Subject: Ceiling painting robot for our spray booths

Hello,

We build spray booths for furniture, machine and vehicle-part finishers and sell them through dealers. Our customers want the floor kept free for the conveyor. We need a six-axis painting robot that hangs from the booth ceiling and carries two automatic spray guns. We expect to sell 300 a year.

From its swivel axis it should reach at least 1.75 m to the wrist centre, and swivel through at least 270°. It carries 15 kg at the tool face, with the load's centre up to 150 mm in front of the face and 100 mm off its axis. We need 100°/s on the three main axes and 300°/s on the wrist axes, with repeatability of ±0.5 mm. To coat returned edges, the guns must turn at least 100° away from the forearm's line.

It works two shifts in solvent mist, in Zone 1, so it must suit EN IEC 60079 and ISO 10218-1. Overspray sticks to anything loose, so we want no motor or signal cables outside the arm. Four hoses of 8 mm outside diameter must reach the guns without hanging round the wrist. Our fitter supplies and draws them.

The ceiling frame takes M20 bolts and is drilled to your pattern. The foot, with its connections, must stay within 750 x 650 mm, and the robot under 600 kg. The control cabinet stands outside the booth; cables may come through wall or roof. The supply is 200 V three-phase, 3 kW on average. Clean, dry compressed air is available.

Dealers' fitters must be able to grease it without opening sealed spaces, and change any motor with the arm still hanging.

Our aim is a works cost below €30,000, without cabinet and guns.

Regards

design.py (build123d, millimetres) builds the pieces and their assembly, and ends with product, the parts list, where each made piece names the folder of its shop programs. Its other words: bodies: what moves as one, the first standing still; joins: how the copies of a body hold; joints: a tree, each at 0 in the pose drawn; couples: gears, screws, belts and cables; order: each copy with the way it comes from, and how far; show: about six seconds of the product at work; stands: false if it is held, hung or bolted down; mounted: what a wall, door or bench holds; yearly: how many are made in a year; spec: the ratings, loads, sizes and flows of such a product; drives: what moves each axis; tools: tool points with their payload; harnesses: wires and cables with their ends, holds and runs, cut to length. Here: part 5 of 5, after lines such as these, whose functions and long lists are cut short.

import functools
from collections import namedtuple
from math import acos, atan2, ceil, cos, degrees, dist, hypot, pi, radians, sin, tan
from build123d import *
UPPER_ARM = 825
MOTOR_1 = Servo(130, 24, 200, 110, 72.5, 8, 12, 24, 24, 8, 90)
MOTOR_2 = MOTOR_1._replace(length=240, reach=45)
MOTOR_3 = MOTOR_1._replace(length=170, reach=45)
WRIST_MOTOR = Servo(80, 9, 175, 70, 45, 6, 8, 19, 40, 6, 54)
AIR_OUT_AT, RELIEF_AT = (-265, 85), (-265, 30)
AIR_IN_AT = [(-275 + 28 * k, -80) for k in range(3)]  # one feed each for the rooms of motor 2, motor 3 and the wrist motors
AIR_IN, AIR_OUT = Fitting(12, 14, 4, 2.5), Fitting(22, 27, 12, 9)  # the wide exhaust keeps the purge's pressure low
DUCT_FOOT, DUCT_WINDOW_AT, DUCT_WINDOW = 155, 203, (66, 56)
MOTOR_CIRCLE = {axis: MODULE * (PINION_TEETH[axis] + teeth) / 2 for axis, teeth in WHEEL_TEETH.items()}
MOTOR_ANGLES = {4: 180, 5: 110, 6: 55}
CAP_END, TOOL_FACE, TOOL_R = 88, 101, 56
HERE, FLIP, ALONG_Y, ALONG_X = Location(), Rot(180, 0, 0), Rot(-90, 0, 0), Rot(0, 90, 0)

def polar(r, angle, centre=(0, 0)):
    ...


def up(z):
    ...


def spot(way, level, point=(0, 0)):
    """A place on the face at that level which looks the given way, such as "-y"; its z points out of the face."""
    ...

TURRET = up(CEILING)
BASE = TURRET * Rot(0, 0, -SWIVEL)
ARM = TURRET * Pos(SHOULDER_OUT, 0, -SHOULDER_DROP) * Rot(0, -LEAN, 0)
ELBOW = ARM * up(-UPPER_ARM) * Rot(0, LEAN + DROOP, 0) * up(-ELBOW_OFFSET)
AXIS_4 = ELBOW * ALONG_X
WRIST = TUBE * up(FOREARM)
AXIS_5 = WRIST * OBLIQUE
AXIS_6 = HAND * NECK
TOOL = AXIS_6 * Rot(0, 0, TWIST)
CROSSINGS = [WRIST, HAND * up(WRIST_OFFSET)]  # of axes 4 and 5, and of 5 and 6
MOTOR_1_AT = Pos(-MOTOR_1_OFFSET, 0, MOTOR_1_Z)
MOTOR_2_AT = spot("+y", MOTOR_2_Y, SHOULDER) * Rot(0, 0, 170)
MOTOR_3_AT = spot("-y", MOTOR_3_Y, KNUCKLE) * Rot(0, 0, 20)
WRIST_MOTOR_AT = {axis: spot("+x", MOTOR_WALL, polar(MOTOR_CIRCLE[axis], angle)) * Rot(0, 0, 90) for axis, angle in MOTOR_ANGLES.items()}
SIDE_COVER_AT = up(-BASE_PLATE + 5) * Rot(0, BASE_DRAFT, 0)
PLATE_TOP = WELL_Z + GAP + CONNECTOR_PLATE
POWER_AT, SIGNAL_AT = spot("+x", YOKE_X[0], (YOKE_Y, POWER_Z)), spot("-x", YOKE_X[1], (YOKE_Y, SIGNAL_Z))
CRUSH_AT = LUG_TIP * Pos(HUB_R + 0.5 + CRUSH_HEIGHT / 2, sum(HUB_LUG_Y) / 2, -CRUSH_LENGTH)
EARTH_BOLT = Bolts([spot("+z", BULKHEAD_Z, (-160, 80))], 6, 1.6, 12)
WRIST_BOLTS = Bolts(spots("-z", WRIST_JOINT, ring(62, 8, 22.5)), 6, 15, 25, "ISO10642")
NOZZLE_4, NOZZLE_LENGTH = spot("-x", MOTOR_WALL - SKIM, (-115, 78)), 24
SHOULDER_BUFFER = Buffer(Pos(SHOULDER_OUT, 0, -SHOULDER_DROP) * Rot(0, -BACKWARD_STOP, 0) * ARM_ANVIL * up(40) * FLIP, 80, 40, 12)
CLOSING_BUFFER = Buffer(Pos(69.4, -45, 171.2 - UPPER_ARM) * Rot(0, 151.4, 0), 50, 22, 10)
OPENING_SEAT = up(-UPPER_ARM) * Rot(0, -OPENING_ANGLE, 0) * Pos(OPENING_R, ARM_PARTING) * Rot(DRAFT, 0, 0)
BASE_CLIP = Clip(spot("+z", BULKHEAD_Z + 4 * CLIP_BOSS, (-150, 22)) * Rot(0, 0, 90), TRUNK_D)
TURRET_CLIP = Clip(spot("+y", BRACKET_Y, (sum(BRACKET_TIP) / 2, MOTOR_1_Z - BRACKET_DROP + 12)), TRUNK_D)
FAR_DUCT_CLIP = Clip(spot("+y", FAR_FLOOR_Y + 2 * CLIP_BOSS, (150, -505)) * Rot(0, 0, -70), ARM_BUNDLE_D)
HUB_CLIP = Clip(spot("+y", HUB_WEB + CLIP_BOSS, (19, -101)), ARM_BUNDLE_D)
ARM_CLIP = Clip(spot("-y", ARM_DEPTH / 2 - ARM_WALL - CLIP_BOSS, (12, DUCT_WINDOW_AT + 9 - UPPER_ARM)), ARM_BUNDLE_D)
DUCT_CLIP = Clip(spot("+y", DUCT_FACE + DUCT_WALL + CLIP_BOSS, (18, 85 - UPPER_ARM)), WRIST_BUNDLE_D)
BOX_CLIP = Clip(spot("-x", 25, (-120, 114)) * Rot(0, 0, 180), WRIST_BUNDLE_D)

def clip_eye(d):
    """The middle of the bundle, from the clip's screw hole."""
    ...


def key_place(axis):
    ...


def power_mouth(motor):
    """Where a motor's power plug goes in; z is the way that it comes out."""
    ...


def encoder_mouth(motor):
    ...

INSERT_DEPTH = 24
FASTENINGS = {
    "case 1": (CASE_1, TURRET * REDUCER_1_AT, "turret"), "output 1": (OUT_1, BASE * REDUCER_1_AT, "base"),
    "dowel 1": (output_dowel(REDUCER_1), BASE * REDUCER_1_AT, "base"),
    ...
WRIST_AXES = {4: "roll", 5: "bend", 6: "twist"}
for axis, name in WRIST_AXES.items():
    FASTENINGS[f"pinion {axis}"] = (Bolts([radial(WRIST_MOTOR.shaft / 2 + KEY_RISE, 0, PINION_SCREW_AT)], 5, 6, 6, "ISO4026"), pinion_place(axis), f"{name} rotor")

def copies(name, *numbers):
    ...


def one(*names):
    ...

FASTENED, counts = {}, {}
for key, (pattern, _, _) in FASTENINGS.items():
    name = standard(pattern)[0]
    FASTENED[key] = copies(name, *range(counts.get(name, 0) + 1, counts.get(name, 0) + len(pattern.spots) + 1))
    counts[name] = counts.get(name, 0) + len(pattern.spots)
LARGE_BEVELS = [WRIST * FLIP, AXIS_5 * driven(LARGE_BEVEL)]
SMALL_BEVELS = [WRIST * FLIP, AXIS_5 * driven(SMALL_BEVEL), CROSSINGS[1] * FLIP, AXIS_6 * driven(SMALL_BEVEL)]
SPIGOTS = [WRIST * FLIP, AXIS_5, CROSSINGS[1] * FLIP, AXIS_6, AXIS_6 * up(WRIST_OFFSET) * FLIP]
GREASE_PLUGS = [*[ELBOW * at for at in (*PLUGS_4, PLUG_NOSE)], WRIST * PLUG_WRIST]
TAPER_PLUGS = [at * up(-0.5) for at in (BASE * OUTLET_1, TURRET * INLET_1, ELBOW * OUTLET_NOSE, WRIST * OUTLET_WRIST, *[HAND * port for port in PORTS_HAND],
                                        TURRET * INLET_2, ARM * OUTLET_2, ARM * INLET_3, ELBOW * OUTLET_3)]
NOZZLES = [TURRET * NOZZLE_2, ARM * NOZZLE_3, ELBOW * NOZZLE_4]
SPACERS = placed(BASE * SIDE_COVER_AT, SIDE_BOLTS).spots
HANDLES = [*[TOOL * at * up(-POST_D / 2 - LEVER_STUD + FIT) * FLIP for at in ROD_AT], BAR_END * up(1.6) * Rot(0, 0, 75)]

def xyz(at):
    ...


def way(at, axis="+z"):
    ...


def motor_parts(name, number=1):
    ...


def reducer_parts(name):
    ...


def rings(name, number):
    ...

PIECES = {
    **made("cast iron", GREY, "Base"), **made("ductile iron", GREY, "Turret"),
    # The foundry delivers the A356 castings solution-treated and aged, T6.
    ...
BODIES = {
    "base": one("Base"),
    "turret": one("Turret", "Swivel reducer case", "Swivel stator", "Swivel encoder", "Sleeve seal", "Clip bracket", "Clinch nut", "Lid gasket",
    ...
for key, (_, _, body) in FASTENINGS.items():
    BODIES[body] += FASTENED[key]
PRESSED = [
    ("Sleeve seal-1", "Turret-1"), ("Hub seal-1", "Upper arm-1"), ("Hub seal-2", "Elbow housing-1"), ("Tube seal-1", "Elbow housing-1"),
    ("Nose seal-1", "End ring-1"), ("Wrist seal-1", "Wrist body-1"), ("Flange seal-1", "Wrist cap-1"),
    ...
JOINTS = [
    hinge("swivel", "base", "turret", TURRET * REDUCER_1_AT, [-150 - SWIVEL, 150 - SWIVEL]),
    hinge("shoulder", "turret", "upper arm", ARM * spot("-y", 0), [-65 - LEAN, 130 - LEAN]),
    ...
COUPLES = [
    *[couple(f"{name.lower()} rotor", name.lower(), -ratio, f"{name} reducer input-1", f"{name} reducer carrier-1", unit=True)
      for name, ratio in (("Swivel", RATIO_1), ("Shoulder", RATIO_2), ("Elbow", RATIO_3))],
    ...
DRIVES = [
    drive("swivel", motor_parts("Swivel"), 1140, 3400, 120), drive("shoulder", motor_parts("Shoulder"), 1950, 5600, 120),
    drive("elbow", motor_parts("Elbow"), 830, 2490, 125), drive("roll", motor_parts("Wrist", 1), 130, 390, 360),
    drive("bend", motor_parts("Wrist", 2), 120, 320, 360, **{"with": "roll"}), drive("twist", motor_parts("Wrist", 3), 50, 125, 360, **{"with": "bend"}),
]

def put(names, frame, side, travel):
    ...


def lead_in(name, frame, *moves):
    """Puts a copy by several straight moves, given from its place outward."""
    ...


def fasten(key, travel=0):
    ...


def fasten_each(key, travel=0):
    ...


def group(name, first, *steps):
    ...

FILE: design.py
def close(names, frame, side, travel, key):
    """A gasket, its cover and their screws."""
    return [*[put(name, frame, side, travel) for name in one(*names)], fasten(key)]


def clip_in(name, key):
    pattern, frame, _ = FASTENINGS[key]
    return [put(name, frame * pattern.spots[0], "+z", 20), fasten(key)]


def plugs(*numbers):
    return [put(f"Grease plug-{n}", GREASE_PLUGS[n - 1], "+z", 15) for n in numbers]


def taper_plugs(*numbers):
    return [put(f"Taper plug-{n}", TAPER_PLUGS[n - 1], "+z", 15) for n in numbers]


def dowelled(name, first, key):
    """Dowels are pressed in on the bench, over an anvil, so that no bearing takes the force."""
    return group(name, first, fasten(key))


def main_motor(name, axis, at, travel):
    """The input gear is bolted to the motor on the bench, and enters the reducer with it."""
    return [group(f"motor {axis}", motor_parts(name), put(f"{name} reducer input-1", at, "+z", 50), fasten(f"gear {axis}")),
            put(f"@motor {axis}", at, "-z", travel), fasten(f"motor {axis}")]


def shimmed(size, number, gear=None):
    """A bevel's shim, and then the bevel or its group."""
    at = (LARGE_BEVELS if size == "Large" else SMALL_BEVELS)[number - 1]
    return [put(name, at, "-z", 25) for name in (f"{size} shim-{number}", gear or f"{size} bevel-{number}")]


def guard_spigot(number):
    return put(f"Guard spigot-{number}", SPIGOTS[number - 1], "+z", 15)


def guard_seal(number):
    return put(f"Guard seal-{number}", SPIGOTS[number - 1], "-z", 15)


def guarded(name, body, number):
    """A wrist body with its guard elbow."""
    return [group(f"guard elbow {number}", f"Guard elbow-{number}", guard_spigot(2 * number - 1), guard_spigot(2 * number)),
            group(name, body, fasten(f"lug dowels {number}"), put(f"@guard elbow {number}", CROSSINGS[number - 1], "-z", 110), fasten(f"lug {number}"))]


def wheel_key(axis):
    return put(f"Wheel key-{axis - 3}", AXIS_4 * key_place(axis), "+z", 10)


ORDER = [
    {"put": ["Base-1"]}, put(copies("Stop pin", 1, 2), BASE, "-z", 170), *fasten_each("stop pins", 50),
    *[dowelled(f"reducer {axis}", reducer_parts(name)[:2], f"dowel {axis}") for axis, name in enumerate(("Swivel", "Shoulder", "Elbow"), 1)],
    dowelled("arm", "Upper arm-1", "duct dowels"), dowelled("motor box", "Elbow housing-1", "nose dowels"),
    group("swivel", "Turret-1", fasten("far dowels"), put("Sleeve seal-1", TURRET, "+z", 80), put("@reducer 1", TURRET, "+z", 90), fasten("case 1")),
    put("@swivel", TURRET, "-z", 130), fasten("output 1"), put("Cable sleeve-1", BASE, "+z", 380), fasten("sleeve"),
    group("bracket", "Clip bracket-1", put("Clinch nut-1", TURRET, "-y", 20)),
    lead_in("@bracket", TURRET, (0, 0, -10), (-70, 25, 0), (0, 0, -240)), fasten("bracket"),
    *main_motor("Swivel", 1, TURRET * MOTOR_1_AT, 300), *taper_plugs(1, 2),
    put("Shoulder buffer-1", TURRET * SHOULDER_BUFFER.at, "+z", 35),
    put("@reducer 2", TURRET, "+y", 260), fasten("case 2"), put("Purge nozzle-1", NOZZLES[0], "+z", 110),
    *main_motor("Shoulder", 2, TURRET * MOTOR_2_AT, 170), *taper_plugs(7),
    put("@arm", ARM, "+y", 260), put("Shoulder clamp ring-1", ARM, "+y", 90), fasten("output 2"), put("Hub seal-1", ARM, "+y", 30),
    put("Elbow buffer-1", ARM * CLOSING_BUFFER.at, "+z", 20), put(copies("Opening buffer", 1, 2), ARM * OPENING_SEAT, "+z", 20), fasten("bosses"),
    put("Crush block-1", ARM * CRUSH_AT, "+z", 20), fasten("crush block", 35),
    put("@reducer 3", ARM, "-y", 130), fasten("case 3"), put("Purge nozzle-2", NOZZLES[1], "+z", 100),
    *main_motor("Elbow", 3, ARM * MOTOR_3_AT, 160), *taper_plugs(8, 9),
    put("@motor box", ARM, "-y", 320), put("Elbow clamp ring-1", ARM, "-y", 80), fasten("output 3"), put("Hub seal-2", ARM, "-y", 30),
    put("Tube seal-1", AXIS_4, "+z", 110), put("Purge nozzle-3", NOZZLES[2], "+z", 330),
    # Each thin section bearing is pushed into its seat by its outer ring, before its shaft is there.
    group("end ring", "End ring-1", put("Nose seal-1", AXIS_4, "+z", 20)),
    group("spindle", "Outer tube-1", put(rings("Large", 2), AXIS_4, "+z", 30), put("@end ring", AXIS_4, "-z", 60), put(rings("Roller", 1), AXIS_4, "-z", 40),
          put("Output sleeve-1", AXIS_4, "-z", 20), fasten("tube"), put(FASTENED["wrist dowel"], AXIS_4, "+z", 40)),
    group("holder", "Bearing holder-1", put(rings("Wheel", 1), AXIS_4, "-z", 20)),
    group("roll wheel", "Roll wheel-1", put("Large wave washer-1", AXIS_4, "-z", 20), put(rings("Large", 1), AXIS_4, "-z", 20)),
    group("bend wheel", "Bend wheel-1", put("Small wave washer-1", AXIS_4, "-z", 20), put(rings("Small", 1), AXIS_4, "-z", 20)),
    *[group(f"large bevel {n}", f"Large bevel-{n}", put(rings("Small", n + 1), at, "-z", 20)) for n, at in enumerate(LARGE_BEVELS, 1)],
    group("forearm", "Nose-1", put("@spindle", AXIS_4, "+z", 220), fasten("end ring"),
          put(reducer_parts("Roll"), AXIS_4, "-z", 50), fasten("output 4"), wheel_key(4), put("@holder", AXIS_4, "-z", 40), fasten("case 4"),
          put("Middle tube-1", AXIS_4, "-z", 600), *shimmed("Large", 1, "@large bevel 1"), put("@roll wheel", AXIS_4, "-z", 60), wheel_key(5),
          put("Inner tube-1", AXIS_4, "-z", 660), put("@bend wheel", AXIS_4, "-z", 60), *shimmed("Small", 1), guard_seal(1),
          wheel_key(6), put("Twist wheel-1", AXIS_4, "-z", 50)),
    put("@forearm", AXIS_4, "+z", 120), fasten("nose", 560), *plugs(1, 2, 3), *taper_plugs(3, 10),
    *[step for axis, name in WRIST_AXES.items() for step in (
        group(f"{name} motor", motor_parts("Wrist", axis - 3), put(f"{name.title()} pinion-1", AXIS_4, "+z", 45), fasten(f"pinion {axis}")),
        put(f"@{name} motor", AXIS_4, "-z", 290), fasten(f"motor {axis}"))],
    *guarded("wrist body", "Wrist body-1", 1), put("@wrist body", AXIS_4, "+z", 115), put("Wrist seal-1", AXIS_5, "+z", 15), *plugs(4), *taper_plugs(4),
    *[lead_in(name, WRIST, (0, 0, -60), (2 * at.position.X, 2 * at.position.Y, 0)) for name, at in zip(FASTENED["wrist"], WRIST_BOLTS.spots)],
    group("bend gear", reducer_parts("Bend"), put("Small wave washer-2", AXIS_5, "+z", 25), put(rings("Small", 4), AXIS_5, "+z", 25),
          put("Short shaft-1", AXIS_5, "-z", 70), *shimmed("Large", 2, "@large bevel 2"), *shimmed("Small", 2), *shimmed("Small", 3), guard_seal(2)),
    put("@bend gear", AXIS_5, "+z", 70), fasten("carrier 5"), put("Wrist guard-1", AXIS_5, "+z", 70), guard_seal(3),
    *guarded("hand body", "Hand body-1", 2), put("@hand body", AXIS_5, "+z", 75), fasten("foot"), *taper_plugs(5, 6),
    group("twist gear", reducer_parts("Twist"), *shimmed("Small", 4), guard_seal(4)), put("@twist gear", AXIS_6, "+z", 70),
    put("Wrist guard-2", AXIS_6, "+z", 75), guard_seal(5),
    group("cap", "Wrist cap-1", put("Flange seal-1", AXIS_6, "-z", 25)), put("@cap", AXIS_6, "+z", 30), fasten("cap"),
    group("flange", "Tool flange-1", fasten("tool dowel"), guard_spigot(5)), put("@flange", AXIS_6, "+z", 40), fasten("output 6"),
    group("guard", "Forearm guard-1", put("Guard collar-1", AXIS_4, "-z", 350), put("Collar O-ring-1", AXIS_4, "+z", 630), put("Guard bush-1", AXIS_4, "+z", 30)),
    put("@guard", AXIS_4, "-z", 900), fasten("collar"),
    group("far duct", "Shoulder duct-1", put("Wear sleeve-1", TURRET, "-y", 30), put("Shoulder O-ring-1", TURRET, "-y", 30)),
    put("@far duct", TURRET, "+y", 120), fasten("far foot"),
    put(copies("Standoff", 1, 2, 3, 4), BASE, "+z", 20), put("Encoder board-1", BASE, "+z", 200), fasten("board"),
    put("Earth lock washer-1", BASE, "+z", 20), put("Plate gasket-1", BASE, "+z", 60),
    # The arm harness is laid now, and its clips are closed round it through the well, the shoulder duct and the arm's window.
    fasten("earth"), *clip_in("Trunk clip-1", "base clip"), *clip_in("Trunk clip-2", "turret clip"), *clip_in("Arm clip-1", "far clip"),
    lead_in("Arm clip-2", ARM, (0, 15, 0), (0, 0, 70), (0, 150, 0)), fasten("hub clip"), *clip_in("Arm clip-3", "arm clip"),
    # The wrist harness is clipped into the elbow duct on the bench, and goes on with it.
    group("duct", "Elbow duct-1", put("Wear sleeve-2", ARM, "+y", 30), put("Elbow O-ring-1", ARM, "+y", 10), *clip_in("Elbow clip-1", "duct clip")),
    put("@duct", ARM, "-y", 100), fasten("duct"), *clip_in("Elbow clip-2", "box clip"),
    # The cabinet's two cables are plugged in under the plate, and their glands tightened, before the robot is hung.
    group("sockets", "Socket bracket-1", put(one("Power socket", "Power insert"), BASE, "+x", 40), fasten("power"),
          put(one("Signal socket", "Signal insert"), BASE, "-x", 40), fasten("signal"),
          lead_in("Power lead-1", BASE, (15, 0, 0), (0, 0, -190)), lead_in("Signal lead-1", BASE, (-15, 0, 0), (0, 0, -190))),
    group("connectors", "Connector plate-1", put("@sockets", BASE, "-z", 60), fasten("yoke"), put(one("Power gland", "Signal gland"), BASE, "+z", 60),
          put(copies("Air fitting", 1, 2, 3) + one("Exhaust fitting", "Relief valve"), BASE, "+z", 40)),
    put("@connectors", BASE, "+z", 90), fasten("plate"),
    put("Side gasket-1", BASE * SIDE_COVER_AT, "+x", 60), *[put(f"Spacer-{n}", at, "+z", 10) for n, at in enumerate(SPACERS, 1)],
    put("Side cover-1", BASE * SIDE_COVER_AT, "+x", 60), *fasten_each("side cover"),
    *close(("Lid gasket", "Turret lid"), TURRET, "-z", 120, "lid"), *close(("Dome gasket", "Shoulder dome"), TURRET, "-y", 170, "dome"),
    *close(("Duct lid gasket", "Duct lid"), TURRET, "+y", 30, "far lid"),
    *close(("Elbow gasket", "Elbow cover"), ARM, "+y", 110, "elbow cover"), *close(("Rear gasket", "Rear cover"), AXIS_4, "-z", 160, "rear cover"),
    put("Mouth gasket-1", AXIS_4, "-z", 15),
    group("mouth", "Hose mouth-1", put("Guard O-ring-1", AXIS_4, "+z", 15)), put("@mouth", AXIS_4, "-z", 40), fasten("mouth"),
    group("gun mount", "Adapter-1", put("Post-1", TOOL, "+z", 15), fasten("post")), put("@gun mount", TOOL, "+z", 20), fasten("adapter", 140),
    put("Cross bar-1", TOOL, "+z", 15), fasten("bar"), put("Gun rod-1", TOOL, "-y", 35), put("Gun rod-2", TOOL, "+y", 35),
    put("End washer-1", TOOL, "+y", 10), *[put(f"Handle screw-{n + 1}", at, "+z", 30) for n, at in enumerate(HANDLES)],
    put(copies("Spray gun", 1, 2), TOOL, "+x", 40), fasten("guns"),
]

SHOW = [
    {"move": {"swivel": -35, "shoulder": 12, "elbow": -10, "twist": 60}, "seconds": 1},
    {"move": {"roll": -40, "bend": 208}, "seconds": 1},
    {"move": {"swivel": 55}, "seconds": 1.2},
    {"move": {"shoulder": 30, "elbow": 15}, "seconds": 0.5},
    {"move": {"swivel": -35}, "seconds": 1.2},
    {"move": {"swivel": -100, "elbow": -20, "roll": 90, "bend": 90, "twist": 200}, "seconds": 1},
    {"move": {"swivel": 0, "shoulder": 0, "elbow": 0, "roll": 0, "bend": 0, "twist": 0}, "seconds": 1.4},
]


# ---------------------------------------------------------------- wiring
# The cabinet feeds all rails through two glands, to the two sockets inside the purged base:
#   200 V three-phase, one servo amplifier a motor, on U, V, W and PE 1 to 6: 11, 16, 9 and 3 x 5.7 A, three times that for seconds;
#   24 V, one relay output a brake, on BRAKE 1 to 6: 0.8 A, in the wrist 0.3 A. Its stop button opens contactors and brake relays;
#   5 V 0.6 A and one RS-485 pair an encoder, through the signal socket and the encoder board, whose 3.6 V cell keeps the turn counts.
# Each encoder's screen is carried through the plugs to the board, whose standoffs earth it to the base.
# Three hoses take purge air to the rooms of motor 2, motor 3 and the wrist motors. It flows back past motor 1 to the exhaust fitting,
# and the relief valve keeps it under 100 mbar, 450 N on a duct.
# The cabinet holds the rails' fuses, and the pressure and flow switches that cut the drives when the purge fails.
# The guns' paint and air hoses, which the booth's fitter draws through the guards and the adapter, are left out
Feeder = namedtuple("Feeder", "copies motor at gauge amps brake_amps")
FEEDERS = {1: Feeder(motor_parts("Swivel"), MOTOR_1, TURRET * MOTOR_1_AT, 14, 11, 0.8),
           2: Feeder(motor_parts("Shoulder"), MOTOR_2, TURRET * MOTOR_2_AT, 12, 16, 0.8),
           3: Feeder(motor_parts("Elbow"), MOTOR_3, ARM * MOTOR_3_AT, 16, 9, 0.8),
           **{axis: Feeder(motor_parts("Wrist", axis - 3), WRIST_MOTOR, ELBOW * at, 18, 5.7, 0.3) for axis, at in WRIST_MOTOR_AT.items()}}


def plug(copy, kind, at, **more):
    return {"on": copy, "by": kind, "at": xyz(at), "out": way(at), "row": way(at, "+x"), **more}


def held(copy, frame, clip):
    closed = {} if clip is DUCT_CLIP else {"after": copy}
    return {"by": copy, "at": xyz(frame * clip.at * clip_eye(clip.d)), "along": way(frame * clip.at, "+y"), **closed}


def breakout(frame, point, side):
    return {"at": xyz(frame * Pos(*point)), "along": way(frame, side)}


def via(frame, *points):
    return [xyz(frame * Pos(*p)) for p in points]


def tied(*run):
    return {"via": list(run), "cover": "ties"}


def braided(*run):
    return {"via": list(run), "cover": "braid"}


def under_plate(point):
    return BASE * spot("-z", PLATE_TOP - INSERT_DEPTH, point)


def pins(end, count, group=0):
    """One group of a plug's pins."""
    return [(end, group * count + k + 1) for k in range(count)]


def motor_pins(axis):
    return [(f"motor {axis}", pin) for pin in ((1, 2, 3, 4, 5, 6) if axis in WRIST_AXES else (1, 2, 6, 3, 4, 5))]


def motor_wires(axis, starts, ends):
    feeder = FEEDERS[axis]
    cores = [(f"{net}{axis}", f"AWG{feeder.gauge} {colour} PTFE flex 600 V", feeder.amps * (net != "PE"))
             for net, colour in (("U", "red"), ("V", "white"), ("W", "black"), ("PE", "green-yellow"))]
    cores += [(f"BRAKE{axis}{pole}", f"AWG22 {colour} PTFE flex", feeder.brake_amps) for pole, colour in (("+", "yellow"), ("-", "blue"))]
    return [[net, "{}.{}".format(*start), "{}.{}".format(*end), size, amps] for (net, size, amps), start, end in zip(cores, starts, ends)]


ENCODER_CABLE = "3x2x0.14 screened robot cable, twisted pairs"
ENCODER_NETS = ("+5V", "GND", "A{}", "B{}", "VBAT", "GND", "SCREEN")
ENCODER_COLOURS = ("red", "black", "blue", "white", "orange", "brown", "screen")


def encoder_cable(axis, starts, ends):
    """Three twisted pairs, and the drain wire of their screen."""
    cores = zip(ENCODER_NETS, starts, ends, ENCODER_COLOURS)
    return {"kind": ENCODER_CABLE, "d": 4, "from": starts[0][0], "to": ends[0][0],
            "cores": [[net.format(axis), str(start[1]), str(end[1]), colour, 0.1 * (k < 2)] for k, (net, start, end, colour) in enumerate(cores)]}


def hose(start, end):
    return {"kind": f"PU hose {AIR_IN.tube}x{AIR_IN.bore}", "d": AIR_IN.tube, "from": start, "to": end}


def motor_ends(axes, power, signal):
    ends = {}
    for axis in axes:
        f = FEEDERS[axis]
        ends[f"motor {axis}"] = plug(f.copies[0], power, f.at * power_mouth(f.motor), keyed="numbered sleeves")
        ends[f"encoder {axis}"] = plug(f.copies[2], signal, f.at * encoder_mouth(f.motor), keyed="numbered sleeves")
    return ends


def nozzle_end(number):
    return plug(f"Purge nozzle-{number}", "fitting", NOZZLES[number - 1] * up(NOZZLE_LENGTH))


# The two harnesses part in the upper arm, behind the elbow cover. Each pair: kind, and its place with z toward the arm harness.
MAIN_AXES = (1, 2, 3)
PAIRS = {"power pair": ("Mini-Fit 2x9", spot("+y", 0, (25, -640))), "signal pair": ("Micro-Fit 2x12", spot("+y", 0, (-25, -640))),
         "air pair": ("fitting", spot("+y", 0, (0, -655)))}


def pair_ends(turn, other, **more):
    return {name: {"body": "upper arm", "by": kind, "at": xyz(ARM * at), "out": way(ARM * at * turn), "row": way(ARM * at, "+x"), "mates": f"{other}.{name}", **more}
            for name, (kind, at) in PAIRS.items()}


ARM_HARNESS = {
    "name": "Arm", "after": "Plate gasket-1",
    "ends": {
        "power": plug("Power socket-1", "heavy-duty 40", BASE * POWER_AT * spot("-z", -INSERT_DEPTH), drawn="Power insert-1", amps=16, mm2=4),
        **{f"air {n}": plug(f"Air fitting-{n}", "fitting", under_plate(point)) for n, point in enumerate(AIR_IN_AT, 1)},
        "earth": {"on": "Base-1", "by": "ring M6", "at": xyz(BASE * EARTH_BOLT.spots[0]), "out": way(BASE, "-x"), "row": way(BASE)},
        **{f"board {axis}": {"board": "Encoder board-1", "ref": f"J{axis}", "keyed": "numbered sleeves and stepped lengths"} for axis in FEEDERS},
        **motor_ends(MAIN_AXES, "M23 6", "M12 8"), "purge 1": nozzle_end(1), "purge 2": nozzle_end(2), **pair_ends(HERE, "Wrist", after="@duct"),
    },
    "holds": {
        "base": held("Trunk clip-1", BASE, BASE_CLIP), "turret": held("Trunk clip-2", TURRET, TURRET_CLIP),
        "shoulder duct": held("Arm clip-1", TURRET, FAR_DUCT_CLIP), "hub": held("Arm clip-2", ARM, HUB_CLIP), "arm": held("Arm clip-3", ARM, ARM_CLIP),
        "fan": breakout(BASE, (40, -70, -105), "+x"),
    },
    "runs": [
        tied("power", 260, *via(BASE, (-275, 45, -130)), "base"), ["earth", 230, *via(BASE, (-235, 60, -185), (-225, 15, -155)), "base"],
        *[[f"air {n}", 245 - 25 * n, *via(BASE, (x + 10, -40, -135)), "base"] for n, (x, _) in enumerate(AIR_IN_AT, 1)],
        tied("fan", 370, *via(BASE, (-160, -95, -125), (-205, -48, -135)), "base"),
        *[["fan", 135 + 5 * axis, f"board {axis}"] for axis in FEEDERS],
        # Through axis 1 the lines lie loose and greased, with no braid or ties, so that each twists by itself: 150 degrees in 370 mm,
        # 405 a metre, where the thickest (4 mm) bear 500.
        ["base", 590, *via(BASE, (-100, 0, -115), (-50, 0, -68), (0, 0, -112), (0, 0, -230), (1, -6, -350)), "turret"],
        tied("turret", 225, *via(TURRET, (0, 20, -528), (0, 70, -505), (-25, 80, -475)), "motor 1"),
        ["turret", 215, *via(TURRET, (0, 10, -532), (-5, 65, -532), (-35, 82, -536)), "encoder 1"],
        tied("turret", 480, *via(TURRET, (12, -70, -522), (120, -135, -470), (178, -175, -440), (187, -240, -460)), "motor 2"),
        ["turret", 560, *via(TURRET, (12, -70, -520), (120, -125, -450), (195, -175, -425), (205, -280, -445)), "encoder 2"],
        ["turret", 660, *via(TURRET, (10, -70, -530), (110, -145, -490), (160, -180, -455), (190, -235, -455), (250, -250, -475), (325, -230, -485),
                           (382, -185, -545)), "purge 1"],
        tied("turret", 335, *via(TURRET, (0, 25, -528), (20, 110, -498), (70, 158, -490)), "shoulder duct"),
        braided("shoulder duct", 385, *via(TURRET, (270, 160, -510), (335, 120, -560), (320, 80, -635)), "hub"),
        tied("hub", 513, "arm"),
        ["arm", 180, *via(ARM, (25, 85, -690)), "motor 3"], ["arm", 220, *via(ARM, (5, 100, -665), (25, 165, -710)), "encoder 3"],
        ["arm", 325, *via(ARM, (-25, 70, -705), (-80, 90, -765), (-98, 95, -835)), "purge 2"],
        tied("arm", 225, *via(ARM, (10, 75, -690), (35, 85, -655)), "power pair"), ["arm", 225, *via(ARM, (-15, 75, -690), (-35, 85, -655)), "signal pair"],
        ["arm", 85, "air pair"],
    ],
    "wires": [*[wire for axis in FEEDERS
                for wire in motor_wires(axis, pins("power", 6, axis - 1), motor_pins(axis) if axis in MAIN_AXES else pins("power pair", 6, axis - 4))],
              ["PE", "power.PE", "earth.1", "AWG12 green-yellow PTFE flex 600 V"]],  # the leading contact, which also bonds the socket's housing
    "cables": [*[encoder_cable(axis, pins(f"board {axis}", 7), pins(f"encoder {axis}", 7) if axis in MAIN_AXES else pins("signal pair", 7, axis - 4))
                 for axis in FEEDERS], hose("air 1", "purge 1"), hose("air 2", "purge 2"), hose("air 3", "air pair")],
}
WRIST_HARNESS = {
    "name": "Wrist", "after": "@duct",
    "ends": {**pair_ends(FLIP, "Arm"), **motor_ends(WRIST_AXES, "Mini-Fit 2x3", "Micro-Fit 2x4"), "purge 3": nozzle_end(3)},
    "holds": {"elbow duct": held("Elbow clip-1", ARM, DUCT_CLIP), "box": held("Elbow clip-2", ELBOW, BOX_CLIP),
              "window": breakout(ARM, (0, -100, DUCT_WINDOW_AT - UPPER_ARM), "+y"), "fan": breakout(ELBOW, (-45, -100, 66), "-x")},
    "runs": [
        *[[name, 100 + 5 * k, "window"] for k, name in enumerate(PAIRS)], tied("window", 215, *via(ARM, (0, -180, -630), (0, -220, -690)), "elbow duct"),
        braided("elbow duct", 335, *via(ARM, (0, -205, -800), (-8, -150, -845)), *via(ELBOW, (5, -122, 205), (12, -103, 165)), "box"),
        ["box", 90, "fan"], ["box", 160, *via(ELBOW, (60, -110, 70)), "purge 3"],
        *[run for axis, (power, signal) in {4: (225, 205), 5: (240, 210), 6: (280, 255)}.items()
          for loop in via(ELBOW, (-115, *polar(MOTOR_CIRCLE[axis] / 2, MOTOR_ANGLES[axis], (-50, 40))))
          for run in (tied("fan", power, loop, f"motor {axis}"), ["fan", signal, loop, f"encoder {axis}"])],
    ],
    "wires": [wire for axis in WRIST_AXES for wire in motor_wires(axis, pins("power pair", 6, axis - 4), motor_pins(axis))],
    "cables": [*[encoder_cable(axis, pins("signal pair", 7, axis - 4), pins(f"encoder {axis}", 7)) for axis in WRIST_AXES], hose("air pair", "purge 3")],
}
SIGNAL_NETS = [f"{line}{axis}" for axis in FEEDERS for line in "AB"] + ["+5V", "GND", "SCREEN"]
SIGNAL_COLOURS = "white brown green yellow grey pink screen".split()
SIGNAL_HARNESS = {
    "name": "Signal", "after": "Plate gasket-1",
    "ends": {"socket": plug("Signal socket-1", "M23 17", BASE * SIGNAL_AT * spot("-z", -INSERT_DEPTH), drawn="Signal insert-1"),
             "board": {"board": "Encoder board-1", "ref": "J7"}},
    "runs": [["socket", 135, "board"]],
    "wires": [["+5V", "socket.13", "board.13", "AWG24 red", 0.6], ["GND", "socket.14", "board.14", "AWG24 black", 0.6]],
    "cables": [{"kind": ENCODER_CABLE, "d": 4, "from": "socket", "to": "board",
                "cores": [[[*SIGNAL_NETS, "SCREEN"][pin - 1], str(pin), str(pin), colour, 0] for pin, colour in zip(group, SIGNAL_COLOURS)]}
               for group in ((*range(1, 7), 15), (*range(7, 13), 16))],
}

product = {
    "name": "Ceiling-mounted six-axis painting robot",
    "yearly": 300,
    "pieces": PIECES,
    "bodies": BODIES,
    "joins": [*[[a, b, "press"] for a, b in PRESSED], ["Guard collar-1", "Forearm guard-1", "glue"]],
    "joints": JOINTS,
    "couples": COUPLES,
    "drives": DRIVES,
    "tools": [{"on": "Tool flange-1", "at": xyz(TOOL * up(TOOL_FACE)), "payload_kg": 15}],
    "harnesses": [ARM_HARNESS, WRIST_HARNESS, SIGNAL_HARNESS],
    "order": ORDER,
    "show": SHOW,
    "stands": False,
    "mounted": ["Base-1"],
    "spec": {"grams": 487000,
             "volts": 200, "watts": 3000,
             "flows": [{"of": "air", "bar": 0.1, "in": xyz(at * up(NOZZLE_LENGTH / 2)), "out": xyz(BASE * spot("+z", PLATE_TOP, AIR_OUT_AT))} for at in NOZZLES]},
}
